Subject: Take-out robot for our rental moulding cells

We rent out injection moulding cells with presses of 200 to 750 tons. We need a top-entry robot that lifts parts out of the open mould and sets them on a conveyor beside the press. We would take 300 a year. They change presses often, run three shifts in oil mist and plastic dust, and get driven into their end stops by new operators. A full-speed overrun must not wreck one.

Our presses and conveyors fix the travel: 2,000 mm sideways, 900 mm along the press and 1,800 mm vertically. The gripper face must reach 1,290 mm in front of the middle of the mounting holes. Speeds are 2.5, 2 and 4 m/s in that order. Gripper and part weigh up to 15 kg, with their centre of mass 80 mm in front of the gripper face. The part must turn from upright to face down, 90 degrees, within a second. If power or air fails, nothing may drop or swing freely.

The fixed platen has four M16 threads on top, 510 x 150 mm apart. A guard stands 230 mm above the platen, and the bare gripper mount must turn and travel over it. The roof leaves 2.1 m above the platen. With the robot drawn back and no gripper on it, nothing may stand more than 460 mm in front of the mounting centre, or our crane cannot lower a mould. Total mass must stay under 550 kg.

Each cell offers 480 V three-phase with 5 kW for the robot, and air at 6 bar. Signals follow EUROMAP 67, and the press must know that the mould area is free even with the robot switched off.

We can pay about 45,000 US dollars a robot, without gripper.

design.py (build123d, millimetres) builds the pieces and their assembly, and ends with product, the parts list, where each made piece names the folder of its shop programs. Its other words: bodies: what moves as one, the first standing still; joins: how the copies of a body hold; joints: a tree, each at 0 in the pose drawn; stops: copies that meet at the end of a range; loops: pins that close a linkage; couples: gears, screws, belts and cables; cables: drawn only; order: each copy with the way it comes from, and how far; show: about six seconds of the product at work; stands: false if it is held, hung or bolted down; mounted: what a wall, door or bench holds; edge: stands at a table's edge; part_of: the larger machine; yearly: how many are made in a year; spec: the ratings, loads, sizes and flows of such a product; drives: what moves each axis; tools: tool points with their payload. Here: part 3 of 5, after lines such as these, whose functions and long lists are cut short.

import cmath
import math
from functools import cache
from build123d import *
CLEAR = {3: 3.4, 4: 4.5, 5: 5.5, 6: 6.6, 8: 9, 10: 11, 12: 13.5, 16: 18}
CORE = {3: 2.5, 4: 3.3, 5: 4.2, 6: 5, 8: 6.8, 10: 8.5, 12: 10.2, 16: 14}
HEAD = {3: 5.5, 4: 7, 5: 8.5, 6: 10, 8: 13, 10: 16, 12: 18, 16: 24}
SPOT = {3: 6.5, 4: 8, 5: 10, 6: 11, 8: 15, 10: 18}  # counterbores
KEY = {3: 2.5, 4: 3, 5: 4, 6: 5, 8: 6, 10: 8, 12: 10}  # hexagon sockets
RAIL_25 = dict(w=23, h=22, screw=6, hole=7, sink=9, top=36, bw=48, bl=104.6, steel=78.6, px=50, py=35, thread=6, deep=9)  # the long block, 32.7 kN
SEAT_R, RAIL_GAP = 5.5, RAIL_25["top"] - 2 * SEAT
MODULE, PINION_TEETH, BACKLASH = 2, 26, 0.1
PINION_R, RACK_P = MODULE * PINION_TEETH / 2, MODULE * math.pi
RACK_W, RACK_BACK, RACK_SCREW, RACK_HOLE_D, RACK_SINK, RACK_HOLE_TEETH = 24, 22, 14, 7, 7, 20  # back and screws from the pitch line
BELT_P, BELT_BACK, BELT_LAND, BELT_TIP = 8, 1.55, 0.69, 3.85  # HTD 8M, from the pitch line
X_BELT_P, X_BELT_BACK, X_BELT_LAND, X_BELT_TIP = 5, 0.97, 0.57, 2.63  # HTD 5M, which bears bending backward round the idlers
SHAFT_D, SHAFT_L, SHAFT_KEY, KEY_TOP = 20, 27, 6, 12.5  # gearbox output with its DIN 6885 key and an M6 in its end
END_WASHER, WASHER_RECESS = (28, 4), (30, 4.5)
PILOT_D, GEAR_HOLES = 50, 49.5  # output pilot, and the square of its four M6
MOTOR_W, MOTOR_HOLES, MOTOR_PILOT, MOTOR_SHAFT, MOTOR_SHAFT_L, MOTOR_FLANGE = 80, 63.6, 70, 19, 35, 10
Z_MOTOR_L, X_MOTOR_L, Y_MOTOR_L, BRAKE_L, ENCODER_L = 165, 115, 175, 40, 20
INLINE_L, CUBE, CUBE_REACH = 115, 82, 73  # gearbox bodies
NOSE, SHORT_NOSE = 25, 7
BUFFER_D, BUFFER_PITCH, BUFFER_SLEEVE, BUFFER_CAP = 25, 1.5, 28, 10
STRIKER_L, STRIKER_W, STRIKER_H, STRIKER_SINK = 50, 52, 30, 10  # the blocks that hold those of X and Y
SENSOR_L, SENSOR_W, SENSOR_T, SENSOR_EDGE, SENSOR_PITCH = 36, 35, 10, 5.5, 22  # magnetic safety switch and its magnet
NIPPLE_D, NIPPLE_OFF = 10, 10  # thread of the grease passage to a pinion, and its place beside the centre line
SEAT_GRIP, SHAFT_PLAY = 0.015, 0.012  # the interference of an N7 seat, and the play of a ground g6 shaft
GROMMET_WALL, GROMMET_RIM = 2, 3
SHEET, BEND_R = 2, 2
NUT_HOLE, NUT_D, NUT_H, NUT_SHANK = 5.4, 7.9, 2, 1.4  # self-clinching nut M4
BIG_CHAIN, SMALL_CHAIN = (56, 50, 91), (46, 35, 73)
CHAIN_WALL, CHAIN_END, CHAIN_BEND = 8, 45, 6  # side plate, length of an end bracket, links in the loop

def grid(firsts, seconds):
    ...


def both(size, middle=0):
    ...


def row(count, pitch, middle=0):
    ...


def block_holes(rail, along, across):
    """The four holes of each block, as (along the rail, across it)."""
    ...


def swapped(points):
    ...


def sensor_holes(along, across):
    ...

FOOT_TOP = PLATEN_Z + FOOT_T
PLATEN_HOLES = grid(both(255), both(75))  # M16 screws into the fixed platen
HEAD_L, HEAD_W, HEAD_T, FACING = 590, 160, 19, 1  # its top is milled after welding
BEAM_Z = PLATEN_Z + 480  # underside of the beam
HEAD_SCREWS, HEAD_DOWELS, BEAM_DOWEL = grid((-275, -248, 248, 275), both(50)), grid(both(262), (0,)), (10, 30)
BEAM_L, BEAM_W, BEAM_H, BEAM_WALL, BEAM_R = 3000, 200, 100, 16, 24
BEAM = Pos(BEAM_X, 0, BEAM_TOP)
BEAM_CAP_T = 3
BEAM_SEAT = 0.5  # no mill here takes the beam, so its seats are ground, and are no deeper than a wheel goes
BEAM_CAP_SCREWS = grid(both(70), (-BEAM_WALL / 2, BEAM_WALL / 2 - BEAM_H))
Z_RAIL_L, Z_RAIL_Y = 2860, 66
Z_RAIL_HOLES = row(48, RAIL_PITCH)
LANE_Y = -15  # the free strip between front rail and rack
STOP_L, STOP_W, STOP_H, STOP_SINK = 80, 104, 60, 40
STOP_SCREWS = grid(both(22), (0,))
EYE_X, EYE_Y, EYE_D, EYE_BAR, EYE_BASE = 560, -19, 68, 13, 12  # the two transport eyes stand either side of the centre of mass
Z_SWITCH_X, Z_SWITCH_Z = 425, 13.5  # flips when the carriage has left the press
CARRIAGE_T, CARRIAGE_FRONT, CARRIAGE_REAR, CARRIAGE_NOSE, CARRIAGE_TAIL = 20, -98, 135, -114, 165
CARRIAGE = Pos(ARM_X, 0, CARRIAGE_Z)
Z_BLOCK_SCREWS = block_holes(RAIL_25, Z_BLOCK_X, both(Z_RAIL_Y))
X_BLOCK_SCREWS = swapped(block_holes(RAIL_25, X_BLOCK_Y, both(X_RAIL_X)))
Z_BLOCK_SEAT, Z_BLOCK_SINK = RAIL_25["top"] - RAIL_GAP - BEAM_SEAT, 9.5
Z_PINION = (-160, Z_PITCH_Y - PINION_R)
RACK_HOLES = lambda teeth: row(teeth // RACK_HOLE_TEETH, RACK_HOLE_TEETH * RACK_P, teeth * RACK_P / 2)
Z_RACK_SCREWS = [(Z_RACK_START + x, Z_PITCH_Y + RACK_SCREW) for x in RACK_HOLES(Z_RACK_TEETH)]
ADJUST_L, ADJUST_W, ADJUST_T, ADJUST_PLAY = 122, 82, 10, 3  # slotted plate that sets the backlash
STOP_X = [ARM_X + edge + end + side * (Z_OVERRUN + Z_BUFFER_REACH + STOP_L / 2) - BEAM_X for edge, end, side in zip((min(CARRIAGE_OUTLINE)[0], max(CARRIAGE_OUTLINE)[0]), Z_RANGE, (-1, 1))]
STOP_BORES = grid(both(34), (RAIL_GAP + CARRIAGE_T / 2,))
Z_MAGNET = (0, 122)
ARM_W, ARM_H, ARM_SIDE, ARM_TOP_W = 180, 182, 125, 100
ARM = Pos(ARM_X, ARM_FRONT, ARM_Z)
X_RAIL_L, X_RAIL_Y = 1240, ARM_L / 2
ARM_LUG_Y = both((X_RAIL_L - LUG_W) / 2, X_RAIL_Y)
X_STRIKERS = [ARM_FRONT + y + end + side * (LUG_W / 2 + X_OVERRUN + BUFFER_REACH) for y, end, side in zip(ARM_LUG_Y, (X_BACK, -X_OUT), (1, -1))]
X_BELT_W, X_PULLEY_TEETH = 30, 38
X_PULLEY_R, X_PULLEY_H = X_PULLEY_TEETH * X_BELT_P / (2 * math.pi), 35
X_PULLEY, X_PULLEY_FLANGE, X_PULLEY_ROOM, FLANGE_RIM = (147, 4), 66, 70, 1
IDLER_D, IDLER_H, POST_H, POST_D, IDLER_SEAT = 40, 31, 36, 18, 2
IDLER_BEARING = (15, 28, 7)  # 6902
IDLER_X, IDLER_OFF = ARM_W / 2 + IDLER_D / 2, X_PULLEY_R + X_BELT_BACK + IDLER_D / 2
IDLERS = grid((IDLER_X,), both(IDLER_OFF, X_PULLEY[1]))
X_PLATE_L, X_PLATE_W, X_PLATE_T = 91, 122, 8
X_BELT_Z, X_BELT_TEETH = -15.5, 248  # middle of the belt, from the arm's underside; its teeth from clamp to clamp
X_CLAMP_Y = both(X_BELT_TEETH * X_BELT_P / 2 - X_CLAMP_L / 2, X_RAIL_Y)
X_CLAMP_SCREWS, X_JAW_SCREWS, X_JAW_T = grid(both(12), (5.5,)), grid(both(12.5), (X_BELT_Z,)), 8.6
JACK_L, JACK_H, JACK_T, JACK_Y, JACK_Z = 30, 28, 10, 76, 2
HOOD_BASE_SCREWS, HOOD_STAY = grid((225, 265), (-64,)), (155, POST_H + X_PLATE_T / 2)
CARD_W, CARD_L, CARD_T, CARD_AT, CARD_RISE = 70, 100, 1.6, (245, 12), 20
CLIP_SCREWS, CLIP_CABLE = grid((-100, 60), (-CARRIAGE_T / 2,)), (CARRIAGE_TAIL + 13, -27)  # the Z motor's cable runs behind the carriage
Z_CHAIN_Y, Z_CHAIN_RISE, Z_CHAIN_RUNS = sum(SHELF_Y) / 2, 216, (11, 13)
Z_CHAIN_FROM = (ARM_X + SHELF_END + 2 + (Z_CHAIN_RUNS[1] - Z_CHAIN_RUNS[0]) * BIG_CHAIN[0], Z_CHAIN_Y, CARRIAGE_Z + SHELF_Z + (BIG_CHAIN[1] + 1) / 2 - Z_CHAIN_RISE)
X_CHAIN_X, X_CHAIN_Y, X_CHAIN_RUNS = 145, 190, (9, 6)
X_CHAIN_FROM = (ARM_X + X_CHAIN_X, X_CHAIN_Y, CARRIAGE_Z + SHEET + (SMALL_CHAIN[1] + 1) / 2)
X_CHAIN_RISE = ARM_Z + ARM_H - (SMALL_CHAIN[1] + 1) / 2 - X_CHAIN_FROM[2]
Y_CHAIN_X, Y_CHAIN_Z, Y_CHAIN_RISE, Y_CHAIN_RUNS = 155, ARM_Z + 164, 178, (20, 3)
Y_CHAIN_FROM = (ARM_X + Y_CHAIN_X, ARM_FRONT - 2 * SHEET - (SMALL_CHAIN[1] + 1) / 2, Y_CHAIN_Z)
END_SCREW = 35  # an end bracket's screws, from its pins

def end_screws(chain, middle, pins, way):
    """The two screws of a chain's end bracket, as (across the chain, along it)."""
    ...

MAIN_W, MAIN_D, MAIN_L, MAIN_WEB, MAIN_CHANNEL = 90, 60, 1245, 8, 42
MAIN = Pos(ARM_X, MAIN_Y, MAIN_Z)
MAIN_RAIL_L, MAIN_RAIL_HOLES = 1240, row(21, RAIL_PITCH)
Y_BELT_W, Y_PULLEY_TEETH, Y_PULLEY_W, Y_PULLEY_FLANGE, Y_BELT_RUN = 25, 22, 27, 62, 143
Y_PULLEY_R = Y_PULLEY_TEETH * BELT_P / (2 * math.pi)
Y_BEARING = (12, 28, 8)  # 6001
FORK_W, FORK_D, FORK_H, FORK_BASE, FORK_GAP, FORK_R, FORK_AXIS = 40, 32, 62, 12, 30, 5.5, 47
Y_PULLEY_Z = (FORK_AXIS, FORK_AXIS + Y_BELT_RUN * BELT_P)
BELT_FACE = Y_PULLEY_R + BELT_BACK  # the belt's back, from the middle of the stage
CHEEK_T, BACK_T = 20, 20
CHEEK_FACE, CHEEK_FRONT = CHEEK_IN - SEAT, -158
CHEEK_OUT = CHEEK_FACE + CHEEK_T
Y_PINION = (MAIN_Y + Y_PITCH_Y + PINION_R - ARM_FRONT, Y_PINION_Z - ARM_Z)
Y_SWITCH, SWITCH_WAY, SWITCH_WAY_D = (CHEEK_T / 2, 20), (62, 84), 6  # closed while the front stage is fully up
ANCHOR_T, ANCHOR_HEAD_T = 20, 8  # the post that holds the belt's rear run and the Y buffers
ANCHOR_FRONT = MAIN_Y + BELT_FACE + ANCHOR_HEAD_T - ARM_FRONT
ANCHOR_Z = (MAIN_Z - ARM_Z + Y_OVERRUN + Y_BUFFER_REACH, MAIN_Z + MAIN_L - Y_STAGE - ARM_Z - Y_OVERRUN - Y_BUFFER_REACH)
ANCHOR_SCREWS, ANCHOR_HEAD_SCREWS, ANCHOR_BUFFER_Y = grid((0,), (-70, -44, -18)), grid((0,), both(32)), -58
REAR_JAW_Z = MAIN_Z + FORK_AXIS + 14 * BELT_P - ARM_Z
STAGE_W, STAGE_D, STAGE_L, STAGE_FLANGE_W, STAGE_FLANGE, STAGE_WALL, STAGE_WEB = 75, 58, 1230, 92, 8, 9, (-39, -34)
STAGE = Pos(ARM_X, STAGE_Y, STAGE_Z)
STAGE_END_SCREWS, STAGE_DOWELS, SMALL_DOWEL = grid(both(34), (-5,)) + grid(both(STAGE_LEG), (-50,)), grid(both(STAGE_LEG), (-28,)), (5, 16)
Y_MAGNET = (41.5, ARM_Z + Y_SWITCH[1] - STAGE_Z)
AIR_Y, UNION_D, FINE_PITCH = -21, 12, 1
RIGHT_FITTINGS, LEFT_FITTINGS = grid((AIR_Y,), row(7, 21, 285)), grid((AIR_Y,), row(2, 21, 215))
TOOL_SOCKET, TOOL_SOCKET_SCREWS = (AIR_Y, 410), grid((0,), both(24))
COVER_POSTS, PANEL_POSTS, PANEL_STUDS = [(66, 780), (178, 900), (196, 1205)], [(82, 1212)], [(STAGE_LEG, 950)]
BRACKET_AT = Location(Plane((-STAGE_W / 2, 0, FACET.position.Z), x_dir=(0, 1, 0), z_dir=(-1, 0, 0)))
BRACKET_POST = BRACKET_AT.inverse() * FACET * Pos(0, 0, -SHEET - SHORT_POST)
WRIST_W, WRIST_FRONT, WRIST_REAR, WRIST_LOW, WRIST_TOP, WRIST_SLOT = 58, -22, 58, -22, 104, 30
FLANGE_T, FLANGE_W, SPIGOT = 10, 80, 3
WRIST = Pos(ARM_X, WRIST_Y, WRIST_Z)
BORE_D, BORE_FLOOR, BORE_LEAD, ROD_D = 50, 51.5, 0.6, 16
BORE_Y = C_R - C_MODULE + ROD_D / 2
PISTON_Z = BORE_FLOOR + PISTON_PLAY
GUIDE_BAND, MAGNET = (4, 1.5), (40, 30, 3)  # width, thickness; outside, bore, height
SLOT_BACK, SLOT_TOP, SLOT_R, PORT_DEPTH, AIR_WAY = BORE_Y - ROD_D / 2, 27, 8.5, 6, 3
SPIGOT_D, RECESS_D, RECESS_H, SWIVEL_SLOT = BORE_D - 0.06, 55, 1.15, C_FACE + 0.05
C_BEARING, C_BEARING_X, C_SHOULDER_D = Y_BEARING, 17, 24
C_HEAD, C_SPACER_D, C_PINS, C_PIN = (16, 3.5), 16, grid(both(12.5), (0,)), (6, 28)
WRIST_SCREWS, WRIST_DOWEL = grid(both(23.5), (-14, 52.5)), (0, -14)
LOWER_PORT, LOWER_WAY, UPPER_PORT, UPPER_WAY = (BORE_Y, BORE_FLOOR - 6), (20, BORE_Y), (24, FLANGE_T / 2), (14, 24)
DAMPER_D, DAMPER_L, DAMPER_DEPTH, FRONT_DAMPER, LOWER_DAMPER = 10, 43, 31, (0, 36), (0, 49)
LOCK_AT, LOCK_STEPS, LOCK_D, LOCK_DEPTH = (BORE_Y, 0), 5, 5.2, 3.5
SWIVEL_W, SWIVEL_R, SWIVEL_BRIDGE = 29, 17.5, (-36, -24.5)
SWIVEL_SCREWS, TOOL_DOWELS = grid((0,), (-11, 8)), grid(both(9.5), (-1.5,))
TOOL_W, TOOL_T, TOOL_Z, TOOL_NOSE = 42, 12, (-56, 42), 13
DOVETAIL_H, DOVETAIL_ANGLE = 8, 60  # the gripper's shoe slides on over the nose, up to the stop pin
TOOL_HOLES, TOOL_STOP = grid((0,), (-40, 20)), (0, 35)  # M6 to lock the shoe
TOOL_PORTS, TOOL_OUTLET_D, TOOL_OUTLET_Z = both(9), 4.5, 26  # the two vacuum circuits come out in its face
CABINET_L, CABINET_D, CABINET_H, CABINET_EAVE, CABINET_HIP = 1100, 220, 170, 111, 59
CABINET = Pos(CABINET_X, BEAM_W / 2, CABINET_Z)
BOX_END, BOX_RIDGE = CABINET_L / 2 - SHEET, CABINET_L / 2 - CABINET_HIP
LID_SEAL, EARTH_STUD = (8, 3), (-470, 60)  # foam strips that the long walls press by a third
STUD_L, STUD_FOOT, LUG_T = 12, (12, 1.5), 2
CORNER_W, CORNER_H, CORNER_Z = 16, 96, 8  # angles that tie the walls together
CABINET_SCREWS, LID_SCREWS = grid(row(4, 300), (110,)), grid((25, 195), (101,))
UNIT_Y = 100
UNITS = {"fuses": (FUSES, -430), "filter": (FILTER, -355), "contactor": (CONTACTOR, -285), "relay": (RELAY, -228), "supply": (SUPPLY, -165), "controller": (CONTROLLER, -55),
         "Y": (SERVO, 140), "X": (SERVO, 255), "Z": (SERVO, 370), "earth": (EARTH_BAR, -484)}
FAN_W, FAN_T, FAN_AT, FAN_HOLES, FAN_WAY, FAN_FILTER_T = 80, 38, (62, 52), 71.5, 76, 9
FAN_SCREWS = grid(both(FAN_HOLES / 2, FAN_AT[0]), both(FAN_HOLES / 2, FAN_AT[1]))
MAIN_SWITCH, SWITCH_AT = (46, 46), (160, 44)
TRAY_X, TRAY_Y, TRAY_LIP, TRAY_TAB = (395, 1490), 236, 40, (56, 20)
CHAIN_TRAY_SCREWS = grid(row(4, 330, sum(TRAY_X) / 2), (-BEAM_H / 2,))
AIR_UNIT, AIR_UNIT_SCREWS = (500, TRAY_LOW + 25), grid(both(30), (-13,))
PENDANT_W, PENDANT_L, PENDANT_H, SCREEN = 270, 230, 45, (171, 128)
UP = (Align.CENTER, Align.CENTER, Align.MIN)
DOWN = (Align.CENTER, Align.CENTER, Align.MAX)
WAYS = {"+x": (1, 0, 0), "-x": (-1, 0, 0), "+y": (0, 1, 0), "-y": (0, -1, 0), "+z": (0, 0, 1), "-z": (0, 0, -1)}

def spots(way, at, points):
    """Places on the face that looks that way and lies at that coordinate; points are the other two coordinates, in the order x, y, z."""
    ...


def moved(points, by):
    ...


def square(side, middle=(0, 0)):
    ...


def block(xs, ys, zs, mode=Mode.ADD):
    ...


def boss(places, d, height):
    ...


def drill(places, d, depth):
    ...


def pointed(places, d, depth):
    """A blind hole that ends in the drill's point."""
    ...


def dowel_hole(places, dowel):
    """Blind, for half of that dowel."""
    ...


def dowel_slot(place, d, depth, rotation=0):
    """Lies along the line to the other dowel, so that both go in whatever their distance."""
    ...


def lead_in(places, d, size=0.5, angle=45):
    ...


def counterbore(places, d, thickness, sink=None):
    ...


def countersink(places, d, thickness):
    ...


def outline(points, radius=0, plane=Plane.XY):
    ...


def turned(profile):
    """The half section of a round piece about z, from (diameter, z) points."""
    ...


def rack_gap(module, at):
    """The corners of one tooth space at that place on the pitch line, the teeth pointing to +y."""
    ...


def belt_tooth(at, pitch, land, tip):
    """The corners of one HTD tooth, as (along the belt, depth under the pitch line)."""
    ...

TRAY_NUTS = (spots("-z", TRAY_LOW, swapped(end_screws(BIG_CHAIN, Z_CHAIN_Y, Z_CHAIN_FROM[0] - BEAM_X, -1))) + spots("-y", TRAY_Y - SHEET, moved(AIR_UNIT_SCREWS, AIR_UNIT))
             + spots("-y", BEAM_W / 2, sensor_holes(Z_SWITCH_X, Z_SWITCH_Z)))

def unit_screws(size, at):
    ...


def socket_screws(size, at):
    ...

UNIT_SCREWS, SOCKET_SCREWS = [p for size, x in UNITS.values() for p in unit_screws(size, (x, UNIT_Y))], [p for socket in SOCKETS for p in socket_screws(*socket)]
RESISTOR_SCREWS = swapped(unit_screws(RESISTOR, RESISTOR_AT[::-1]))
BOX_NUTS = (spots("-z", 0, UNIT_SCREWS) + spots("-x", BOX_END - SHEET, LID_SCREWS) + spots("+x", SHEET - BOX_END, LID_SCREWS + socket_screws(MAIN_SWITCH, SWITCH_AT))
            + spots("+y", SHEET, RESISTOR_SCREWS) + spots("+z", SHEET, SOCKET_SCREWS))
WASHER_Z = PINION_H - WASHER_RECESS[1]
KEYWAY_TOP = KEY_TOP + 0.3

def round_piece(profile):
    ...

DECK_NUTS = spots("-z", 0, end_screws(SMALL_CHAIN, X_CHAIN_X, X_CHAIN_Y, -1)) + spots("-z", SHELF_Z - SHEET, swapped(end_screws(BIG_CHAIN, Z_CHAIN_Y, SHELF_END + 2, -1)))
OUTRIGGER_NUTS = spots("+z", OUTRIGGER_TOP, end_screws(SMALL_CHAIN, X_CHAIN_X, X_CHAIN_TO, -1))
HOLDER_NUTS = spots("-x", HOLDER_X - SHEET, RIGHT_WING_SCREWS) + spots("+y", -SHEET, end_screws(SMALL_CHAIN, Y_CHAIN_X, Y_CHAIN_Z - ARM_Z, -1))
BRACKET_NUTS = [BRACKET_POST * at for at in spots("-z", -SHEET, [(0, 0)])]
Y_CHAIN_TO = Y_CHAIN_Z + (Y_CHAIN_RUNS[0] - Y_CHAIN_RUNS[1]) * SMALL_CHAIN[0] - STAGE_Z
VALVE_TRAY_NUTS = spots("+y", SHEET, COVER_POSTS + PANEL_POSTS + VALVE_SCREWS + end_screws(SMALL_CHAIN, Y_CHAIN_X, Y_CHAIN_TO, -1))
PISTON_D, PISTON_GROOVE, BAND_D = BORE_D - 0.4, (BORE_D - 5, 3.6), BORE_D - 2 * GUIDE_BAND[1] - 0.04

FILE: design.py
def make_swivel():
    with BuildPart() as swivel:
        with BuildSketch(Plane.YZ):
            Circle(SWIVEL_R)
            Rectangle(-SWIVEL_BRIDGE[0], 2 * SWIVEL_R, align=(Align.MAX, Align.CENTER))
        extrude(amount=SWIVEL_W / 2, both=True)
        block(both(SWIVEL_SLOT / 2), (SWIVEL_BRIDGE[1], SWIVEL_R), both(SWIVEL_R), Mode.SUBTRACT)
        drill(spots("+x", SWIVEL_W / 2, [(0, 0)]), C_BEARING[0], SWIVEL_W)
        drill(spots("+x", SWIVEL_W / 2, C_PINS), C_PIN[0], SWIVEL_W)
        drill(spots("-y", SWIVEL_BRIDGE[0], SWIVEL_SCREWS), 6, SWIVEL_BRIDGE[1] - SWIVEL_BRIDGE[0])
        dowel_hole(spots("-y", SWIVEL_BRIDGE[0], TOOL_DOWELS), SMALL_DOWEL)
    return swivel.part


DOVETAIL_W, STOP_PIN = DOVETAIL_H / math.tan(math.radians(DOVETAIL_ANGLE)), (5, 10)
TOOL_SLOT = (*spots("-z", 0, TOOL_DOWELS[:1]), SMALL_DOWEL[0], SMALL_DOWEL[1] / 2 + 1)


def make_tool_plate():
    """A dovetail, from its back."""
    low, high = TOOL_Z
    right = [(TOOL_W / 2 - TOOL_NOSE, low), (TOOL_W / 2, low + TOOL_NOSE), (TOOL_W / 2, high - 4), (TOOL_W / 2 - 6, high)]
    with BuildPart() as plate:
        extrude(outline(right + [(-x, y) for x, y in right[::-1]], 2), TOOL_T)
        for side in (-1, 1):
            extrude(outline([(side * (TOOL_W / 2 - DOVETAIL_W), 0), (side * TOOL_W / 2, 0), (side * TOOL_W / 2, DOVETAIL_H)], plane=Plane.XZ), -low, both=True, mode=Mode.SUBTRACT)
        counterbore(spots("+z", TOOL_T, SWIVEL_SCREWS), 6, TOOL_T)
        drill(spots("+z", TOOL_T, TOOL_HOLES), 6, TOOL_T)
        drill(spots("+z", TOOL_T, TOOL_DOWELS), SMALL_DOWEL[0], TOOL_T)
        dowel_slot(*TOOL_SLOT)
        dowel_hole(spots("+z", TOOL_T, [TOOL_STOP]), STOP_PIN)
        pointed(spots("+z", TOOL_T, grid(TOOL_PORTS, (TOOL_OUTLET_Z,))), TOOL_OUTLET_D, TOOL_T / 2 + 2.5)
        drill(spots("+y", high, grid(TOOL_PORTS, (TOOL_T / 2,))), 5, PORT_DEPTH)
        drill(spots("+y", high, grid(TOOL_PORTS, (TOOL_T / 2,))), CORE[5], high - TOOL_OUTLET_Z)
    return plate.part


# ======== Bought parts

@cache
def make_screw(name):
    standard, (d, length) = name.split()[0], map(int, name.split()[1][1:].split("x"))
    tip = [(0, -length), (d * 0.8, -length), (d, d * 0.1 - length)]
    head, top, socket = {
        "ISO4762": ([(d, 0), (HEAD[d], 0), (HEAD[d], 0.9 * d), (0.9 * HEAD[d], d)], d, KEY.get(d)),
        "ISO7380": ([(d, 0), (1.75 * d + 0.6, 0), (1.75 * d + 0.6, 0.1 * d), (1.5 * d, 0.35 * d), (0.8 * d, 0.55 * d)], 0.55 * d, 0.6 * d),
        "ISO10642": ([(d, -0.62 * d), (2.24 * d, 0)], 0, 0.62 * d),
        "ISO4017": ([(d, 0)], 0, None)}[standard]
    with BuildPart() as screw:
        revolve(turned(tip + head + [(0, top)]), Axis.Z)
        with BuildSketch(Plane.XY.offset(top)):
            RegularPolygon((socket or HEAD[d]) / 2, 6, major_radius=False)
        extrude(amount=-0.45 * d if socket else 0.625 * d, mode=Mode.SUBTRACT if socket else Mode.ADD)
    return screw.part


def make_ring(bore, outside, width):
    """A washer, a shim or one ring of a bearing."""
    with BuildPart() as ring:
        Cylinder(outside / 2, width, align=UP)
        drill(spots("+z", width, [(0, 0)]), bore, width)
    return ring.part


def make_inner_ring(size):
    return make_ring(size[0], size[0] + 0.32 * (size[1] - size[0]), size[2])


def make_outer_ring(size):
    return make_ring(size[0] + 0.32 * (size[1] - size[0]) + 0.1, size[1], size[2])


def make_pin(d, length):
    return round_piece([(0, 0), (d - 1, 0), (d, 0.5), (d, length - 0.5), (d - 1, length), (0, length)])


def make_o_ring(size):
    with BuildPart() as ring:
        Torus((size[0] + size[1]) / 2, size[1] / 2)
    return ring.part


def make_end_washer(size, screw):
    with BuildPart() as washer:
        Cylinder(size[0] / 2, size[1], align=UP)
        countersink(spots("+z", size[1], [(0, 0)]), screw, size[1])
    return washer.part


def make_earth_stud():
    d, h = STUD_FOOT
    return round_piece([(0, 0), (d, 0), (d, h), (4, h), (4, STUD_L - 0.5), (3, STUD_L), (0, STUD_L)])


def make_guide_band():
    with BuildPart() as band:
        add(make_ring(BAND_D, BAND_D + 2 * GUIDE_BAND[1], GUIDE_BAND[0] - 0.1))
        block(both(1), (-BORE_D, 0), (0, GUIDE_BAND[0]), Mode.SUBTRACT)
    return band.part


def make_nut():
    with BuildPart() as nut:
        with BuildSketch():
            RegularPolygon(3.5, 6, major_radius=False)
            Circle(2, mode=Mode.SUBTRACT)
        extrude(amount=3.2)
    return nut.part


def make_grease_nipple():
    with BuildPart() as nipple:
        with BuildSketch():
            RegularPolygon(5.5, 6, major_radius=False)
        extrude(amount=3)
        revolve(turned([(0, -5.5), (NIPPLE_D, -5.5), (NIPPLE_D, 3), (4.9, 4.4), (4.9, 5.8), (6.5, 6.8), (6.5, 7.9), (3.2, 10.5), (0, 10.5)]), Axis.Z)
    return nipple.part


def make_standoff(d, length, stud=6):
    with BuildPart() as post:
        with BuildSketch():
            RegularPolygon(d / 2 + 1.5, 6, major_radius=False)
        extrude(amount=length)
        boss(spots("-z", 0, [(0, 0)]), d, stud)
        drill(spots("+z", length, [(0, 0)]), d, 10)
    return post.part


def rail_section(rail, play=0):
    w, n, h = rail["w"] / 2 + play, 0.36 * rail["w"] + play, rail["h"]
    right = [(w, -play), (w, 0.45 * h - play), (n, 0.58 * h - play), (n, 0.68 * h - play), (w, 0.8 * h - play), (w, h + play)]
    return outline(right + [(-y, z) for y, z in right[::-1]], plane=Plane.YZ)


def make_rail(rail, length, holes):
    with BuildPart() as bar:
        extrude(rail_section(rail), length / 2, both=True)
        places = spots("+z", rail["h"], grid(holes, (0,)))
        drill(places, rail["hole"], rail["h"])
        drill(places, SPOT[rail["screw"]], rail["sink"])
    return bar.part


def make_block(rail):
    """A ball block with its end caps and wipers."""
    with BuildPart() as runner:
        block(both(rail["steel"] / 2), both(rail["bw"] / 2), (5, rail["top"]))
        block(both(rail["bl"] / 2), both(rail["bw"] / 2 - 0.6), (5, rail["top"] - 1.5))
        extrude(rail_section(rail, 0.06), rail["bl"], both=True, mode=Mode.SUBTRACT)
        drill(spots("+z", rail["top"], block_holes(rail, (0,), (0,))), rail["thread"], rail["deep"])
    return runner.part


def make_rack(teeth):
    """From x = 0, with a tooth space at each end; the pitch line is y = 0."""
    flank = [p for k in range(teeth + 1) for p in rack_gap(MODULE, k * RACK_P)][2:-2]
    with BuildPart() as rack:
        extrude(outline([(0, -RACK_BACK), (teeth * RACK_P, -RACK_BACK), (teeth * RACK_P, flank[0][1]), *flank[::-1], (0, flank[0][1])]), RACK_W)
        holes = spots("+z", RACK_W, grid(RACK_HOLES(teeth), (-RACK_SCREW,)))
        drill(holes, RACK_HOLE_D, RACK_W)
        drill(holes, SPOT[6], RACK_SINK)
    return rack.part


def make_lifting_eye():
    with BuildPart() as eye:
        with Locations(Location((0, 0, EYE_D / 2 - 8), (90, 0, 0))):
            Torus((EYE_D - EYE_BAR) / 2, EYE_BAR / 2)
        split(bisect_by=Plane.XY.offset(EYE_BASE / 2))
        with BuildSketch():
            SlotOverall(EYE_D, 26)
        extrude(amount=EYE_BASE)
        boss(spots("-z", 0, [(0, 0)]), 16, BEAM_WALL)
    return eye.part


def make_clinch_nut():
    return round_piece([(4, -NUT_SHANK), (NUT_HOLE + 0.04, -NUT_SHANK), (NUT_HOLE + 0.04, 0), (NUT_D, 0), (NUT_D, NUT_H), (4, NUT_H)])


def make_buffer(size):
    """From the seat of its stop sleeve. No stroke reaches it; drawn in one piece with its rod out."""
    stroke, body, sleeve = size
    cap = sleeve + stroke
    return round_piece([(0, sleeve - body), (BUFFER_D, sleeve - body), (BUFFER_D, 0), (BUFFER_SLEEVE, 0), (BUFFER_SLEEVE, sleeve), (8, sleeve), (8, cap), (22, cap), (22, cap + BUFFER_CAP - 1), (20, cap + BUFFER_CAP), (0, cap + BUFFER_CAP)])


DAMPER_OUT = WRIST_FRONT - SWIVEL_BRIDGE[0]


def make_wrist_damper():
    """From the seat of its lock nut; its nose is the stop that sets the angle. Drawn in one piece with its rod pressed in."""
    with BuildPart() as damper:
        with BuildSketch():
            RegularPolygon(6.5, 6, major_radius=False)
        extrude(amount=4)
        revolve(turned([(0, DAMPER_OUT - DAMPER_L), (DAMPER_D, DAMPER_OUT - DAMPER_L), (DAMPER_D, DAMPER_OUT - 1), (DAMPER_D - 2, DAMPER_OUT), (0, DAMPER_OUT)]), Axis.Z)
    return damper.part


def make_sensor():
    """A safety switch or its magnet, from between its screws."""
    with BuildPart() as sensor:
        block(both(SENSOR_L / 2), (-SENSOR_EDGE, SENSOR_W - SENSOR_EDGE), (0, SENSOR_T))
        counterbore(spots("+z", SENSOR_T, sensor_holes(0, 0)), 4, SENSOR_T)
    return sensor.part


def make_lid_seal():
    """Along the underside of the lid and its two hips."""
    width, thickness = LID_SEAL
    hip = lambda under: [(CABINET_L / 2 - 5 - under / math.sqrt(2), CABINET_EAVE + 5 - under / math.sqrt(2)), (BOX_RIDGE - under * math.tan(math.pi / 8), CABINET_H - under)]
    across = lambda under: hip(under) + [(-x, z) for x, z in hip(under)[::-1]]
    with BuildPart() as seal:
        extrude(outline(across(SHEET) + across(SHEET + thickness)[::-1], plane=Plane.XZ), width / 2, both=True)
    return seal.part


def make_grommet(length, width, depth, lanes=()):
    """For a round hole or a slot of that size, from the face of its wall; its lip snaps out behind the wall. With lanes, it is closed round each cable."""
    def ring(grow):
        with BuildSketch() as section:
            for by, mode in [(grow, Mode.ADD)] + [(-GROMMET_WALL, Mode.SUBTRACT)] * (not lanes):
                if length > width:
                    SlotOverall(length + 2 * by, width + 2 * by, mode=mode)
                else:
                    Circle(width / 2 + by, mode=mode)
        return section.sketch

    with BuildPart() as grommet:
        extrude(ring(GROMMET_RIM), GROMMET_WALL)
        extrude(ring(0), -depth)
        extrude(ring(0.7).moved(Pos(0, 0, -depth)), -1)
        for d, lane in lanes:
            drill(spots("+z", GROMMET_WALL, [(-lane, 0)]), d, GROMMET_WALL + depth + 1)
    return grommet.part


def motor_section():
    with BuildSketch() as section:
        Rectangle(MOTOR_W, MOTOR_W)
        with Locations(*square(MOTOR_W)):
            RectangleRounded(28, 28, 5, mode=Mode.SUBTRACT)
    return section.sketch


def plug_at(length):
    """The mouth of a motor's socket for power, brake and encoder, in the motor's frame."""
    return (MOTOR_W / 2 + 24, 0, length - 20)


def make_motor(length):
    with BuildPart() as motor:
        with BuildSketch():
            RectangleRounded(MOTOR_W, MOTOR_W, 6)
        extrude(amount=MOTOR_FLANGE)
        extrude(motor_section(), length)
        boss(spots("-z", 0, [(0, 0)]), MOTOR_PILOT, 3)
        block((0, MOTOR_W / 2 + 6), both(15), both(15, plug_at(length)[2]))
        boss(spots("+x", 0, [plug_at(length)[1:]]), 22, plug_at(length)[0])
        drill(spots("+z", MOTOR_FLANGE, square(MOTOR_HOLES)), CLEAR[6], MOTOR_FLANGE)
        drill(spots("+z", length, [(0, 0)]), MOTOR_SHAFT + 0.1, length + 3)
        drill(spots("+z", length - 15, [(0, 0)]), 43, length - 35)
    return motor.part


def make_rotor(length, tail=0):
    return round_piece([(0, -MOTOR_SHAFT_L), (MOTOR_SHAFT, -MOTOR_SHAFT_L), (MOTOR_SHAFT, 20.1), (42, 20.1), (42, length - 15.1), (MOTOR_SHAFT, length - 15.1), (MOTOR_SHAFT, length + tail + 8), (0, length + tail + 8)])


def make_brake():
    with BuildPart() as brake:
        extrude(motor_section(), BRAKE_L)
        drill(spots("+z", BRAKE_L, [(0, 0)]), MOTOR_SHAFT + 0.1, BRAKE_L)
    return brake.part


def make_encoder():
    return round_piece([(MOTOR_SHAFT + 1, 0), (62, 0), (62, ENCODER_L - 3), (56, ENCODER_L), (0, ENCODER_L), (0, 10), (MOTOR_SHAFT + 1, 10)])


INLINE_INPUT = Location((0, 0, INLINE_L))
ANGLE_INPUT = Location(Plane((0, CUBE_REACH, CUBE / 2), x_dir=(1, 0, 0), z_dir=(0, 1, 0)))
INLINE_HUB, ANGLE_HUB = 60.4, CUBE_REACH - 13.2  # depth of the input hub's inner end from the motor's face
HUB_D, HUB_W, HUB_Z, HUB_SEAT = 42, 14, -20, 3.5
HUB_SCREW = (14, HUB_Z)


def make_gearbox(motor_face, hub, nose):
    """The housing, from its output flange."""
    with BuildPart() as housing:
        if motor_face == INLINE_INPUT:
            Cylinder(MOTOR_W / 2, INLINE_L - 30, align=UP)
        else:
            Box(CUBE, CUBE, CUBE, align=UP)
            chamfer(housing.edges(), 4)
        with Locations(motor_face):
            Cylinder(25, 40, align=DOWN)
            Box(MOTOR_W, MOTOR_W, 10, align=DOWN)
        boss(spots("-z", 0, [(0, 0)]), PILOT_D - 0.02, nose)
        drill([motor_face], MOTOR_PILOT + 0.04, 3.5)
        drill([motor_face], 30.1, hub)
        drill([motor_face * Pos(0, 0, HUB_Z + HUB_W / 2 + 0.1)], HUB_D + 0.2, HUB_W + 0.2)
        drill([motor_face * at for at in spots("-y", -26, [HUB_SCREW])], 10, 26)  # for the key
        drill([motor_face * at for at in spots("+z", 0, square(MOTOR_HOLES))], 6, 10)
        drill(spots("-z", -nose, [(0, 0)]), 26.1, nose + 54.5)
        drill(spots("-z", 4.9, [(0, 0)]), 40.2, 14.2)
        drill(spots("-z", 0, square(GEAR_HOLES)), 6, 12)
    return housing.part


def make_gear_input(hub):
    """The slit clamping hub, from the motor's face."""
    low, high = both(HUB_W / 2, HUB_Z)
    with BuildPart() as part:
        revolve(turned([(0, 0.1 - hub), (30, 0.1 - hub), (30, low), (HUB_D, low), (HUB_D, high), (MOTOR_SHAFT, high), (MOTOR_SHAFT, -MOTOR_SHAFT_L), (0, -MOTOR_SHAFT_L)]), Axis.Z)
        block((0, HUB_D), both(0.75), (2 - MOTOR_SHAFT_L, 0), Mode.SUBTRACT)
        counterbore(spots("-y", -HUB_D / 2, [HUB_SCREW]), 5, HUB_D / 2, HUB_D / 2 - HUB_SEAT)
        drill(spots("-y", 0, [HUB_SCREW]), 5, HUB_D / 2)
    return part.part


shaft_end = lambda nose: spots("-z", -nose - 2 - SHAFT_L, [(0, 0)])


def make_gear_output(nose):
    end = -nose - 2 - SHAFT_L
    with BuildPart() as shaft:
        revolve(turned([(0, end), (SHAFT_D, end), (SHAFT_D, -nose - 2), (26, -nose - 2), (26, 5), (40, 5), (40, 19), (26, 19), (26, 54.3), (0, 54.3)]), Axis.Z)
        block((0, KEY_TOP), both(SHAFT_KEY / 2), (end + 1, -nose - 4))
        drill(shaft_end(nose), 6, 18)
    return shaft.part


def pulley_section(teeth, pitch, land):
    r = teeth * pitch / (2 * math.pi) - land
    with BuildSketch() as section:
        Circle(r)
        with PolarLocations(r - pitch / 10, teeth):
            Circle(pitch / 3, mode=Mode.SUBTRACT)
    return section.sketch


def make_x_pulley():
    """Hangs on its keyed shaft, drawn against the shoulder by the end screw."""
    with BuildPart() as pulley:
        extrude(pulley_section(X_PULLEY_TEETH, X_BELT_P, X_BELT_LAND), X_PULLEY_H)
        boss(spots("+z", 0, [(0, 0)]) + spots("-z", X_PULLEY_H, [(0, 0)]), X_PULLEY_FLANGE, FLANGE_RIM)
        drill(spots("-z", 0, [(0, 0)]), SHAFT_D - SEAT_GRIP, X_PULLEY_H)
        drill(spots("+z", X_PULLEY_H, [(0, 0)]), WASHER_RECESS[0], X_PULLEY_H - WASHER_Z)
        block((0, KEYWAY_TOP), both(SHAFT_KEY / 2), (0, X_PULLEY_H), Mode.SUBTRACT)
    return pulley.part


def make_y_pulley():
    with BuildPart() as pulley:
        extrude(pulley_section(Y_PULLEY_TEETH, BELT_P, BELT_LAND), Y_PULLEY_W / 2, both=True)
        faces = spots("+z", Y_PULLEY_W / 2, [(0, 0)]) + spots("-z", -Y_PULLEY_W / 2, [(0, 0)])
        boss(faces, Y_PULLEY_FLANGE, FLANGE_RIM)
        drill([at * Pos(0, 0, FLANGE_RIM) for at in faces], 40, FLANGE_RIM)
        drill(faces[:1], 24, Y_PULLEY_W)
        drill(faces, Y_BEARING[1] - SEAT_GRIP, Y_BEARING[2])
        lead_in(faces, Y_BEARING[1] - SEAT_GRIP)
    return pulley.part


def make_x_belt():
    """The straight of the open belt, which goes with the arm; its back is x = 0. Drawn unbroken past the loop."""
    half = X_BELT_TEETH * X_BELT_P / 2
    teeth = [(-X_BELT_BACK - depth, y) for at in row(X_BELT_TEETH, X_BELT_P) for y, depth in belt_tooth(at, X_BELT_P, X_BELT_LAND, X_BELT_TIP)]
    with BuildPart() as belt:
        extrude(outline([(0, -half), (0, half), (-X_BELT_BACK - X_BELT_LAND, half), *teeth[::-1], (-X_BELT_BACK - X_BELT_LAND, -half)]), X_BELT_W / 2, both=True)
        drill(spots("+x", 0, [(y - X_RAIL_Y + s, 0) for y in X_CLAMP_Y for s, _ in X_JAW_SCREWS]), CLEAR[5], 6)
    return belt.part


def make_x_belt_loop():
    """The same belt's loop round idlers and pulley, which stays with the carriage; from the pulley's axis. Teeth left off."""
    reach, inner, outer = IDLER_X - X_PULLEY[0], X_PULLEY_R - X_BELT_LAND, X_PULLEY_R + X_BELT_BACK
    with BuildPart() as loop:
        with BuildSketch():
            with Locations((reach, 0)):
                Rectangle(IDLER_D / 2 - 0.2, 2 * IDLER_OFF, align=(Align.MAX, Align.CENTER))
            with Locations(*grid((reach,), both(IDLER_OFF))):
                Circle(IDLER_OFF - inner, mode=Mode.INTERSECT)
            with Locations(*grid((reach,), both(IDLER_OFF))):
                Circle(IDLER_D / 2, mode=Mode.SUBTRACT)
            with BuildLine():
                Polyline((0, inner), (reach, inner), (reach, outer), (0, outer))
                ThreePointArc((0, outer), (outer, 0), (0, -outer))
                Polyline((0, -outer), (reach, -outer), (reach, -inner), (0, -inner))
                ThreePointArc((0, -inner), (inner, 0), (0, inner))
            make_face()
        extrude(amount=X_BELT_W / 2, both=True)
    return loop.part


def make_y_belt():
    """From the lower pulley's axis, along x. An open length whose ends meet in the front jaw: drawn closed, with teeth on the straight runs only."""
    run, land = Y_BELT_RUN * BELT_P, Y_PULLEY_R - BELT_LAND
    teeth = [(x, Y_PULLEY_R - depth) for at in row(Y_BELT_RUN - 4, BELT_P, run / 2) for x, depth in belt_tooth(at, BELT_P, BELT_LAND, BELT_TIP)]
    with BuildPart() as belt:
        with BuildSketch():
            with Locations((run / 2, 0)):
                SlotCenterToCenter(run, 2 * BELT_FACE)
            with BuildLine():
                Polyline((0, land), *teeth, (run, land))
                ThreePointArc((run, land), (run + land, 0), (run, -land))
                Polyline((run, -land), *[(x, -y) for x, y in teeth[::-1]], (0, -land))
                ThreePointArc((0, -land), (-land, 0), (0, land))
            make_face(mode=Mode.SUBTRACT)
        extrude(amount=Y_BELT_W / 2, both=True)
    return belt.part


def chain_sides(chain, first, last, pivot=0):
    """Side plates and cross bars along x, bending toward +y: a lap with a hole at x = 0, a lap with a pin one pitch on; an end bracket has one of them.
    It locks against bending backward like a link, unless it is cut back to pivot."""
    pitch, h, w = chain
    x0, x1 = (0 if first else pitch - CHAIN_END), (pitch if last else CHAIN_END)
    high, r, gap, wedge, lap = (h + (first != last)) / 2, h / 2 - 1, 0.3, 0.16 * h, CHAIN_WALL / 2
    with BuildPart() as side:
        with BuildSketch(Plane.XY.offset(w / 2 - CHAIN_WALL)):
            add(outline([(x0 + pivot + gap, -high), (x1 - gap, -high), (x1 - gap, 0), (x1 - wedge * last - gap, high), (x0 + max(wedge * first, pivot) + gap, high), (x0 + gap, 0)]))
            with Locations(*[(0, 0)] * first, *[(pitch, 0)] * last):
                Circle(r)
        extrude(amount=CHAIN_WALL)
        if first:
            drill(spots("-z", w / 2 - CHAIN_WALL, [(0, 0)]), 2 * (r + gap), lap + 0.1)
            drill(spots("+z", w / 2, [(0, 0)]), 0.3 * h + 0.2, lap)
        if last:
            drill(spots("+z", w / 2, [(pitch, 0)]), 2 * (r + gap), lap + 0.1)
            boss(spots("+z", w / 2 - CHAIN_WALL, [(pitch, 0)]), 0.3 * h, CHAIN_WALL)
        middle = pitch / 2 if first == last else END_SCREW if first else pitch - END_SCREW
        if first != last:
            block(both(7, middle), both(high), (w / 2 - 12, w / 2))
        for y in both(high - 1.5):
            block(both(0.15 * pitch, middle), both(1.5, y), (0, w / 2 - lap))
        if first != last:
            drill(spots("+y", high, [(middle, w / 2 - 6)]), CLEAR[4], 2 * high)
        mirror(about=Plane.XY)
    return side.part


def make_chain_link(chain):
    return chain_sides(chain, True, True)


def make_chain_fixed_end(chain):
    return chain_sides(chain, False, True)


def make_chain_moving_end(chain, pivots=False):
    return chain_sides(chain, True, False, chain[1] / 2 * pivots)


def make_cable_clamp(chain, lanes):
    """Squeezed between the bars of an end bracket, it grips each cable."""
    pitch, h, w = chain
    with BuildPart() as clamp:
        Box(0.3 * pitch, h - 4.8, w - 24.4)
        for d, lane in lanes.values():
            drill(spots("+x", 0.15 * pitch, [(0, lane)]), d, 0.3 * pitch)
    return clamp.part


def make_cable_clip():
    """From its screw; the cable runs along x."""
    cable = (CLIP_CABLE[0] - CARRIAGE_TAIL, CLIP_CABLE[1] + CARRIAGE_T / 2)
    with BuildPart() as clip:
        with BuildSketch(Plane.YZ):
            add(outline([(0, 6), (2, 6), (2, -7), (cable[0], cable[1] + 7), cable, (0, -9)]))
            with Locations(cable):
                Circle(8)
                Circle(6, mode=Mode.SUBTRACT)
        extrude(amount=6, both=True)
        drill(spots("+y", 2, [(0, 0)]), CLEAR[4], 2)
    return clip.part


def make_unit(size, ribs=0):
    """A cased unit on two feet, with a terminal strip on top and ribs or slices along it."""
    w, length, h = size
    with BuildPart() as unit:
        Box(w, length, h - 8, align=UP)
        Box(min(w, 24), length + 26, 3, align=UP)
        block(both(w / 2 - 3), (length / 2 - 22, length / 2 - 4), (0, h))
        for x in row(ribs, w / max(ribs, 1)):
            block(both(0.3 * w / ribs, x), (4 - length / 2, length / 2 - 28), (0, h - 2))
        drill(spots("+z", 3, unit_screws(size, (0, 0))), CLEAR[4], 3)
    return unit.part


def make_socket(size, inside, knob=False):
    """A flanged socket or switch, from the face of its panel."""
    with BuildPart() as socket:
        with BuildSketch():
            RectangleRounded(size[0] + 28, size[1] + 10, 4)
        extrude(amount=3)
        block(both(size[0] / 2), both(size[1] / 2), (-inside, 8 if knob else 22))
        if knob:
            block(both(5), both(size[1] / 2 - 2), (0, 26))
        else:
            block(both(size[0] / 2 - 3), both(size[1] / 2 - 3), (12, 22), Mode.SUBTRACT)
        drill(spots("+z", 3, socket_screws(size, (0, 0))), CLEAR[4], 3)
    return socket.part


def make_fan():
    with BuildPart() as fan:
        with BuildSketch():
            RectangleRounded(FAN_W, FAN_W, 4)
            Circle(FAN_W / 2 - 2, mode=Mode.SUBTRACT)
            Circle(18)
            with PolarLocations(28, 7):
                Rectangle(22, 3)
        extrude(amount=FAN_T)
        drill(spots("+z", FAN_T, square(FAN_HOLES)), CLEAR[4], FAN_T)
    return fan.part


def make_fan_filter():
    """The louvred frame; its mat is left off."""
    with BuildPart() as frame:
        with BuildSketch():
            RectangleRounded(FAN_W, FAN_W, 4)
            with Locations(*grid((0,), row(11, 6))):
                Rectangle(FAN_W - 16, 4, mode=Mode.SUBTRACT)
        extrude(amount=FAN_FILTER_T)
        drill(spots("-z", 0, square(FAN_HOLES)), 4, FAN_FILTER_T)
    return frame.part


def make_air_unit():
    """Filter-regulator with a G3/8 inlet and a push-in outlet along x, from the face of its bracket."""
    with BuildPart() as unit:
        block(both(38), (0, 3), (-20, 4))
        block(both(22), (0, 48), both(20))
        boss(spots("+z", 0, [(0, 26)]), 30, 62)
        boss(spots("-z", 0, [(0, 26)]), 36, 75)
        boss(spots("+y", 0, [(0, 0)]), 34, 60)
        drill(spots("+y", 3, AIR_UNIT_SCREWS), CLEAR[4], 3)
        boss(spots("-x", 0, [(26, 0)]), 16, 34)
        drill(spots("+x", 22, [(26, 0)]), 16.7, 10)
        drill(spots("-x", -34, [(26, 0)]), 8, 18)
    return unit.part


FITTING_H = 19
PUSH_IN = [(10, 1), (10, FITTING_H - 2), (8, FITTING_H - 2), (8, FITTING_H - 1), (11, FITTING_H - 1), (11, FITTING_H), (0, FITTING_H)]


def make_fitting(needle=False):
    """Push-in fitting M5 for a 6 mm tube, plain or with a throttle needle."""
    with BuildPart() as fitting:
        with BuildSketch():
            RegularPolygon(5, 6, major_radius=False)
        extrude(amount=5)
        revolve(turned([(0, -4), (5, -4), (5, 1), *PUSH_IN]), Axis.Z)
        if needle:
            boss(spots("+x", 0, [(0, 11)]), 7, 14)
        drill(spots("+z", FITTING_H, [(0, 0)]), 6, 14)
        drill(spots("-z", -4, [(0, 0)]), 2.2, 10)
    return fitting.part


def make_union():
    """Screwed into a wall, with a push-in mouth at each end: 6 mm outside, 4 mm inside."""
    with BuildPart() as union:
        with BuildSketch():
            RegularPolygon(7, 6, major_radius=False)
        extrude(amount=5)
        revolve(turned([(0, -FITTING_H), (9, -FITTING_H), (9, -STAGE_WALL), (UNION_D, -STAGE_WALL), (UNION_D, 1), *PUSH_IN]), Axis.Z)
        drill(spots("+z", FITTING_H, [(0, 0)]), 6, 14)
        drill(spots("-z", -FITTING_H, [(0, 0)]), 4, 12)
        drill(spots("-z", -FITTING_H, [(0, 0)]), 2.5, 2 * FITTING_H)
    return union.part


LOCK_H, LOCK_STUD, LOCK_TIP = 30, 16, WRIST_W / 2 - ROD_D / 2 - 0.5


def make_wrist_lock():
    """Spring in, air out, with a push-in port for a 6 mm tube; drawn with its bolt held back by the air."""
    with BuildPart() as lock:
        with BuildSketch():
            RegularPolygon(7, 6, major_radius=False, rotation=90)
        extrude(amount=6)
        revolve(turned([(0, -LOCK_TIP), (4, -LOCK_TIP), (5, 0.5 - LOCK_TIP), (5, -LOCK_STUD), (10, -LOCK_STUD), (10, 1), (14, 1), (14, LOCK_H - 10), (10, LOCK_H - 10), (10, LOCK_H), (0, LOCK_H)]), Axis.Z)
        drill(spots("+z", LOCK_H, [(0, 0)]), 6, 12)
    return lock.part


def make_wrist_switch():
    with BuildPart() as switch:
        block((-6, 12), both(4), (0, 6))
        drill(spots("+z", 6, [(0, 0)]), CLEAR[3], 6)
    return switch.part


def make_tool_socket():
    with BuildPart() as socket:
        block(both(12), both(30), (0, 3))
        extrude(outline([(-16, 0), (16, 0), (16, 6), (-4, 26), (-16, 14)], plane=Plane.YZ), 12, both=True)
        drill(spots("+z", 3, TOOL_SOCKET_SCREWS), CLEAR[4], 3)
    return socket.part


def make_pendant():
    with BuildPart() as shell:
        with BuildSketch():
            RectangleRounded(PENDANT_W - 50, PENDANT_L, 12)
            with Locations((0, PENDANT_L / 2)):
                Trapezoid(160, 100, 72)
        extrude(amount=PENDANT_H)
        block(both(SCREEN[0] / 2 + 1), both(SCREEN[1] / 2 + 1), (PENDANT_H - 3, PENDANT_H), Mode.SUBTRACT)
    return shell.part


def make_pendant_screen():
    with BuildPart() as touchscreen:
        Box(*SCREEN, 2, align=UP)
    return touchscreen.part


def make_pendant_grip():
    with BuildPart() as grip:
        block((0, 25), both(PENDANT_L / 2), (0, PENDANT_H + 4))
        fillet(grip.edges().filter_by(Axis.Z).group_by(Axis.X)[-1], 20)
    return grip.part


def make_pendant_keys():
    with BuildPart() as panel:
        with BuildSketch():
            Trapezoid(136, 56, 72)
            with Locations((0, -14)):
                Rectangle(76, 30, mode=Mode.SUBTRACT)
        extrude(amount=1)
        boss(spots("+z", 0, grid(row(4, 26), (15,)) + grid(both(52), (-14,))), 14, 2.5)
    return panel.part


def make_stop_button():
    return round_piece([(0, 0), (22, 0), (22, 10), (28, 12), (28, 18), (20, 22), (0, 22)])


# ======== Places

FLIP = Rot(180, 0, 0)


def on(frame, way, at, points):
    return [frame * place for place in spots(way, at, points)]


def facing(frame, origin, along, way):
    """For what points along one way on a face that looks the other."""
    return frame * Location(Plane(origin, x_dir=WAYS[along], z_dir=WAYS[way]))


def upright(frame, origin, way):
    """For a rail, block or rack that runs along z on a face that looks that way."""
    return facing(frame, origin, "+z", way)


def sides(frame, half, points):
    return on(frame, "-x", -half, points) + on(frame, "+x", half, points)


# Drives: the plate under the gearbox, the gearbox's output flange, and the motor's face
Z_PLATE = CARRIAGE * Pos(*Z_PINION)
Z_GEAR = Z_PLATE * Pos(0, 0, ADJUST_T) * Rot(0, 0, 90)
Z_MOTOR = Z_GEAR * INLINE_INPUT
X_PLATE = CARRIAGE * Pos(*X_PULLEY, POST_H)
X_GEAR = X_PLATE * Pos(0, 0, X_PLATE_T)
X_MOTOR = X_GEAR * ANGLE_INPUT
Y_GEAR = ARM * Location(Plane((-CHEEK_OUT - ADJUST_T, *Y_PINION), x_dir=(0, -1, 0), z_dir=(-1, 0, 0)))
Y_PLATE = Y_GEAR * Pos(0, 0, -ADJUST_T) * Rot(0, 0, 90)
Y_INPUT = Y_GEAR * ANGLE_INPUT
Y_MOTOR = Y_INPUT * Rot(0, 0, 180)
PINIONS = [gear * Pos(0, 0, -NOSE - 2) * FLIP for gear in (Z_GEAR, Y_GEAR)]
X_WHEEL = X_GEAR * Pos(0, 0, -SHORT_NOSE - 2) * FLIP
IDLER_PLACES = on(CARRIAGE, "+z", 0, IDLERS)
IDLER_BEARINGS = [place * Pos(0, 0, IDLER_SEAT + z) for place in IDLER_PLACES for z in (0, IDLER_H - IDLER_BEARING[2])]
CHAMBERS = [Z_PLATE * Pos(0, 0, -CARRIAGE_T), Y_PLATE * Pos(0, 0, -CHEEK_T) * Rot(0, 0, 180)]
LEFT_CHEEK, RIGHT_CHEEK = [ARM * Pos(x, 0) for x in both(CHEEK_FACE)]
LUGS = on(ARM, "-z", 0, grid((0,), ARM_LUG_Y))
STRIKERS = ([facing(CARRIAGE, (0, y, 0), along, "+z") for y, along in zip(X_STRIKERS, ("-y", "+y"))]
            + [facing(ARM, (ANCHOR_T / 2, ANCHOR_BUFFER_Y, z), along, "+x") for z, along in zip(ANCHOR_Z, ("-z", "+z"))])
BUFFERS = [at for striker in STRIKERS for at in on(striker, "+x", 0, [(0, STRIKER_H / 2)])]
Z_BUFFERS = [at for x, way in zip(STOP_X, ("+x", "-x")) for at in on(BEAM * Pos(x, LANE_Y), way, WAYS[way][0] * STOP_L / 2, STOP_BORES)]
Z_SENSORS = on(BEAM, "+y", BEAM_W / 2 + SHEET, [(Z_SWITCH_X, Z_SWITCH_Z)]) + on(CARRIAGE, "-z", -CARRIAGE_T, [Z_MAGNET])  # switch, magnet
Y_SENSORS = [upright(RIGHT_CHEEK, (Y_SWITCH[0], CHEEK_FRONT, Y_SWITCH[1]), "-y"), upright(STAGE, (Y_MAGNET[0], 0, Y_MAGNET[1]), "+y")]
X_BELT = ARM * Pos(ARM_W / 2, X_RAIL_Y, X_BELT_Z)
X_LOOP = CARRIAGE * Pos(*X_PULLEY, RAIL_GAP + X_BELT_Z)
X_CLAMPS = on(ARM, "+x", ARM_W / 2, grid(X_CLAMP_Y, (0,)))
JACK = on(ARM, "+x", ARM_W / 2, [(JACK_Y, JACK_Z)])[0]
ANCHOR_HEAD = on(ARM, "+y", ANCHOR_FRONT - ANCHOR_HEAD_T, [(0, REAR_JAW_Z)])[0]
FORKS = [MAIN, MAIN * Pos(0, 0, Y_PULLEY_Z[1] + FORK_AXIS) * FLIP]  # the upper one hangs on its screws, which tension the belt
Y_PULLEYS = on(MAIN, "+x", 0, grid((0,), Y_PULLEY_Z))
Y_BEARINGS = [place * Pos(0, 0, z) for place in Y_PULLEYS for z in (-Y_PULLEY_W / 2, Y_PULLEY_W / 2 - Y_BEARING[2])]
SHIM_T = (FORK_GAP - Y_PULLEY_W) / 2
MAIN_RAIL_Z = [MAIN_L / 2 + z for z in MAIN_RAIL_HOLES]
C_SHAFT = WRIST * Location(Plane((0, 0, 0), x_dir=(0, -1, 0), z_dir=(1, 0, 0)))
STAGE_ENDS = [MAIN * Rot(0, 180, 0), MAIN * Pos(0, 0, MAIN_L)]
C_BEARINGS = sides(WRIST, C_BEARING_X, [(0, 0)])
BORE, WRIST_FLANGE = WRIST * Pos(0, BORE_Y), WRIST * Pos(0, 0, WRIST_TOP)
PISTON = BORE * Pos(0, 0, PISTON_Z)

AIR_PORTS = on(WRIST_FLANGE, "+x", FLANGE_W / 2, [UPPER_PORT]) + on(WRIST, "+x", WRIST_W / 2, [LOWER_PORT, LOCK_AT])
STRIP = on(STAGE, "-y", -STAGE_D, [(0, 0)])[0]
GUIDE = on(STAGE, "-y", -SMALL_CHAIN[1] - 1, [(Y_CHAIN_X, Y_CHAIN_TO)])[0]
SHORT_POSTS = on(STRIP, "+z", SHEET, PANEL_STUDS) + [STAGE * BRACKET_AT * BRACKET_POST] + on(CARRIAGE, "-y", X_PULLEY[1] - X_PLATE_W / 2, [HOOD_STAY])
FITTINGS = on(STAGE, "+x", STAGE_W / 2, RIGHT_FITTINGS) + on(STAGE, "-x", -STAGE_W / 2, LEFT_FITTINGS)
TOOL = on(WRIST, "-y", SWIVEL_BRIDGE[0], [(0, 0)])[0]
VACUUM_PORTS = on(TOOL, "+y", TOOL_Z[1], grid(TOOL_PORTS, (TOOL_T / 2,)))
SMALL_DOWELS = on(WRIST_FLANGE, "+z", 0, [WRIST_DOWEL]) + on(STAGE, "+z", 0, STAGE_DOWELS) + on(TOOL, "+z", 0, TOOL_DOWELS)
CARD = CARRIAGE * Pos(*CARD_AT, CARD_RISE)
UNIT_PLACES = {unit: CABINET * Pos(x, UNIT_Y, SHEET) for unit, (_, x) in UNITS.items()}
LID_EARTH = on(CABINET, "-z", CABINET_H - SHEET, [EARTH_STUD])[0]
AIR_PLACE = BEAM * Pos(AIR_UNIT[0], TRAY_Y, AIR_UNIT[1])

NUTS = {"Chain tray": ("frame", BEAM, TRAY_NUTS), "Cabinet box": ("frame", CABINET, BOX_NUTS), "Chain deck": ("carriage", CARRIAGE, DECK_NUTS),
        "Chain outrigger": ("arm", ARM, OUTRIGGER_NUTS), "Chain holder": ("arm", ARM, HOLDER_NUTS), "Valve tray": ("front stage", STAGE, VALVE_TRAY_NUTS),
        "Cover bracket": ("front stage", STAGE * BRACKET_AT, BRACKET_NUTS)}
NUT_PLACES = [(sheet, body, frame * at) for sheet, (body, frame, places) in NUTS.items() for at in places]
CORNERS = [CABINET * Pos(x * (BOX_END - SHEET), CABINET_D / 2 + y * (CABINET_D / 2 - SHEET), CORNER_Z) * Rot(0, 0, 90 * k) for k, (x, y) in enumerate([(-1, -1), (1, -1), (1, 1), (-1, 1)])]


class Chain:
    """An energy chain: a run from the fixed end, the loop, and a run back to the moving end. It rolls by one link for two pitches of travel."""

    def __init__(self, axis, size, start, along, across, rise, runs, ends):
        self.axis, self.size, self.rise, self.runs, self.ends = axis, size, rise, runs, ends
        self.frame = Location(Plane(start, x_dir=WAYS[along], z_dir=WAYS[across]))
        self.links = [self.frame]
        for bend in self.bends():
            self.links[-1] *= Rot(0, 0, bend)
            self.links.append(self.links[-1] * Pos(size[0], 0))
        self.fixed_end, self.moving_end = self.frame * Pos(-size[0], 0), self.links.pop()
        self.clamps = [self.frame * Pos(-END_SCREW, 0), self.moving_end * Pos(END_SCREW, 0)]
        self.bodies = [f"{axis} link {k + 1}" for k in range(len(self.links))]

    def bends(self, rolled=0):
        """Each link's bend, with the loop rolled on by so many links and eased until it meets the other run."""
        whole, step = math.ceil(rolled - 1e-9), 180 / CHAIN_BEND
        part = whole - rolled
        turns = [step / 2 * part**2, *[step * (k + 0.5 + part) for k in range(CHAIN_BEND - 1)], 180 - step / 2 * (1 - part) ** 2]
        for _ in range(40):
            miss = complex(1 - 2 * part, self.rise / self.size[0]) - sum(cmath.exp(1j * math.radians(a)) for a in turns)
            turns = [a + math.degrees((miss / cmath.exp(1j * math.radians(a))).imag) / 3 * (0 < k < CHAIN_BEND) for k, a in enumerate(turns)]
        headings = ([0] * (self.runs[0] + whole - 1) + turns + [180] * sum(self.runs))[:sum(self.runs) + CHAIN_BEND]
        return [b - a for a, b in zip([0] + headings, headings)]

    def screws(self, end, way):
        high, middle = (self.size[1] + 1) / 2 * WAYS[way][1], END_SCREW if end is self.moving_end else self.size[0] - END_SCREW
        return on(end, way, high, swapped(end_screws(self.size, 0, middle, 0)))


Z_CHAIN = Chain("Z", BIG_CHAIN, Z_CHAIN_FROM, "+x", "-y", Z_CHAIN_RISE, Z_CHAIN_RUNS, ("frame", "carriage"))
X_CHAIN = Chain("X", SMALL_CHAIN, X_CHAIN_FROM, "+y", "+x", X_CHAIN_RISE, X_CHAIN_RUNS, ("carriage", "arm"))
Y_CHAIN = Chain("Y", SMALL_CHAIN, Y_CHAIN_FROM, "+z", "+x", Y_CHAIN_RISE, Y_CHAIN_RUNS, ("arm", "front stage"))

# ---- Screws: what they fix, and their size, body and places. All but those of covers go in with medium threadlocker, the buffers and the belts' tension screws too.
CAP, BUTTON, SUNK, HEXAGON = "ISO4762 ", "ISO7380 ", "ISO10642 ", "ISO4017 "
seat = lambda rail: rail["h"] - rail["sink"]
FIXINGS = {
    "platen": (HEXAGON + "M16x50", "frame", spots("+z", FOOT_TOP + 3, PLATEN_HOLES)),
    "beam": (CAP + "M12x35", "frame", spots("-z", BEAM_Z - HEAD_T, HEAD_SCREWS)),
    "beam caps": (BUTTON + "M5x10", "frame", sides(BEAM, BEAM_L / 2 + BEAM_CAP_T, BEAM_CAP_SCREWS)),
    "Z rails": (CAP + "M6x25", "frame", on(BEAM, "+z", seat(RAIL_25) - BEAM_SEAT, grid(Z_RAIL_HOLES, both(Z_RAIL_Y)))),
    "Z rack": (CAP + "M6x30", "frame", on(BEAM, "+z", RACK_W - RACK_SINK - BEAM_SEAT, Z_RACK_SCREWS)),
    "stop blocks": (CAP + "M10x35", "frame", on(BEAM, "+z", STOP_H - STOP_SINK, [p for x in STOP_X for p in moved(STOP_SCREWS, (x, LANE_Y))])),
    "chain tray": (CAP + "M8x16", "frame", on(BEAM, "+y", BEAM_W / 2 + SHEET, CHAIN_TRAY_SCREWS)),
    "air unit": (CAP + "M4x8", "frame", on(AIR_PLACE, "+y", 3, AIR_UNIT_SCREWS)),
    "cabinet": (CAP + "M8x16", "frame", on(CABINET, "+y", SHEET, CABINET_SCREWS)),
    "fan": (CAP + "M4x45", "frame", on(CABINET, "+x", SHEET - BOX_END + FAN_T, FAN_SCREWS)),
    "units": (CAP + "M4x8", "frame", on(CABINET, "+z", SHEET + 3, UNIT_SCREWS)),
    "resistor": (CAP + "M4x8", "frame", on(CABINET, "-y", -3, RESISTOR_SCREWS)),
    "sockets": (BUTTON + "M4x8", "frame", on(CABINET, "-x", -BOX_END - 3, socket_screws(MAIN_SWITCH, SWITCH_AT))
                + on(CABINET, "-z", -3, SOCKET_SCREWS)),
    "cabinet lid": (BUTTON + "M4x8", "frame", sides(CABINET, CABINET_L / 2, LID_SCREWS)),
    "Z chain start": (CAP + "M4x55", "frame", Z_CHAIN.screws(Z_CHAIN.fixed_end, "+y")),
    "Z chain end": (CAP + "M4x55", "carriage", Z_CHAIN.screws(Z_CHAIN.moving_end, "-y")),
    "Z blocks": (CAP + "M6x16", "carriage", on(CARRIAGE, "+z", -Z_BLOCK_SINK, Z_BLOCK_SCREWS)),
    "X blocks": (CAP + "M6x20", "carriage", on(CARRIAGE, "-z", 6.5 - CARRIAGE_T, X_BLOCK_SCREWS)),
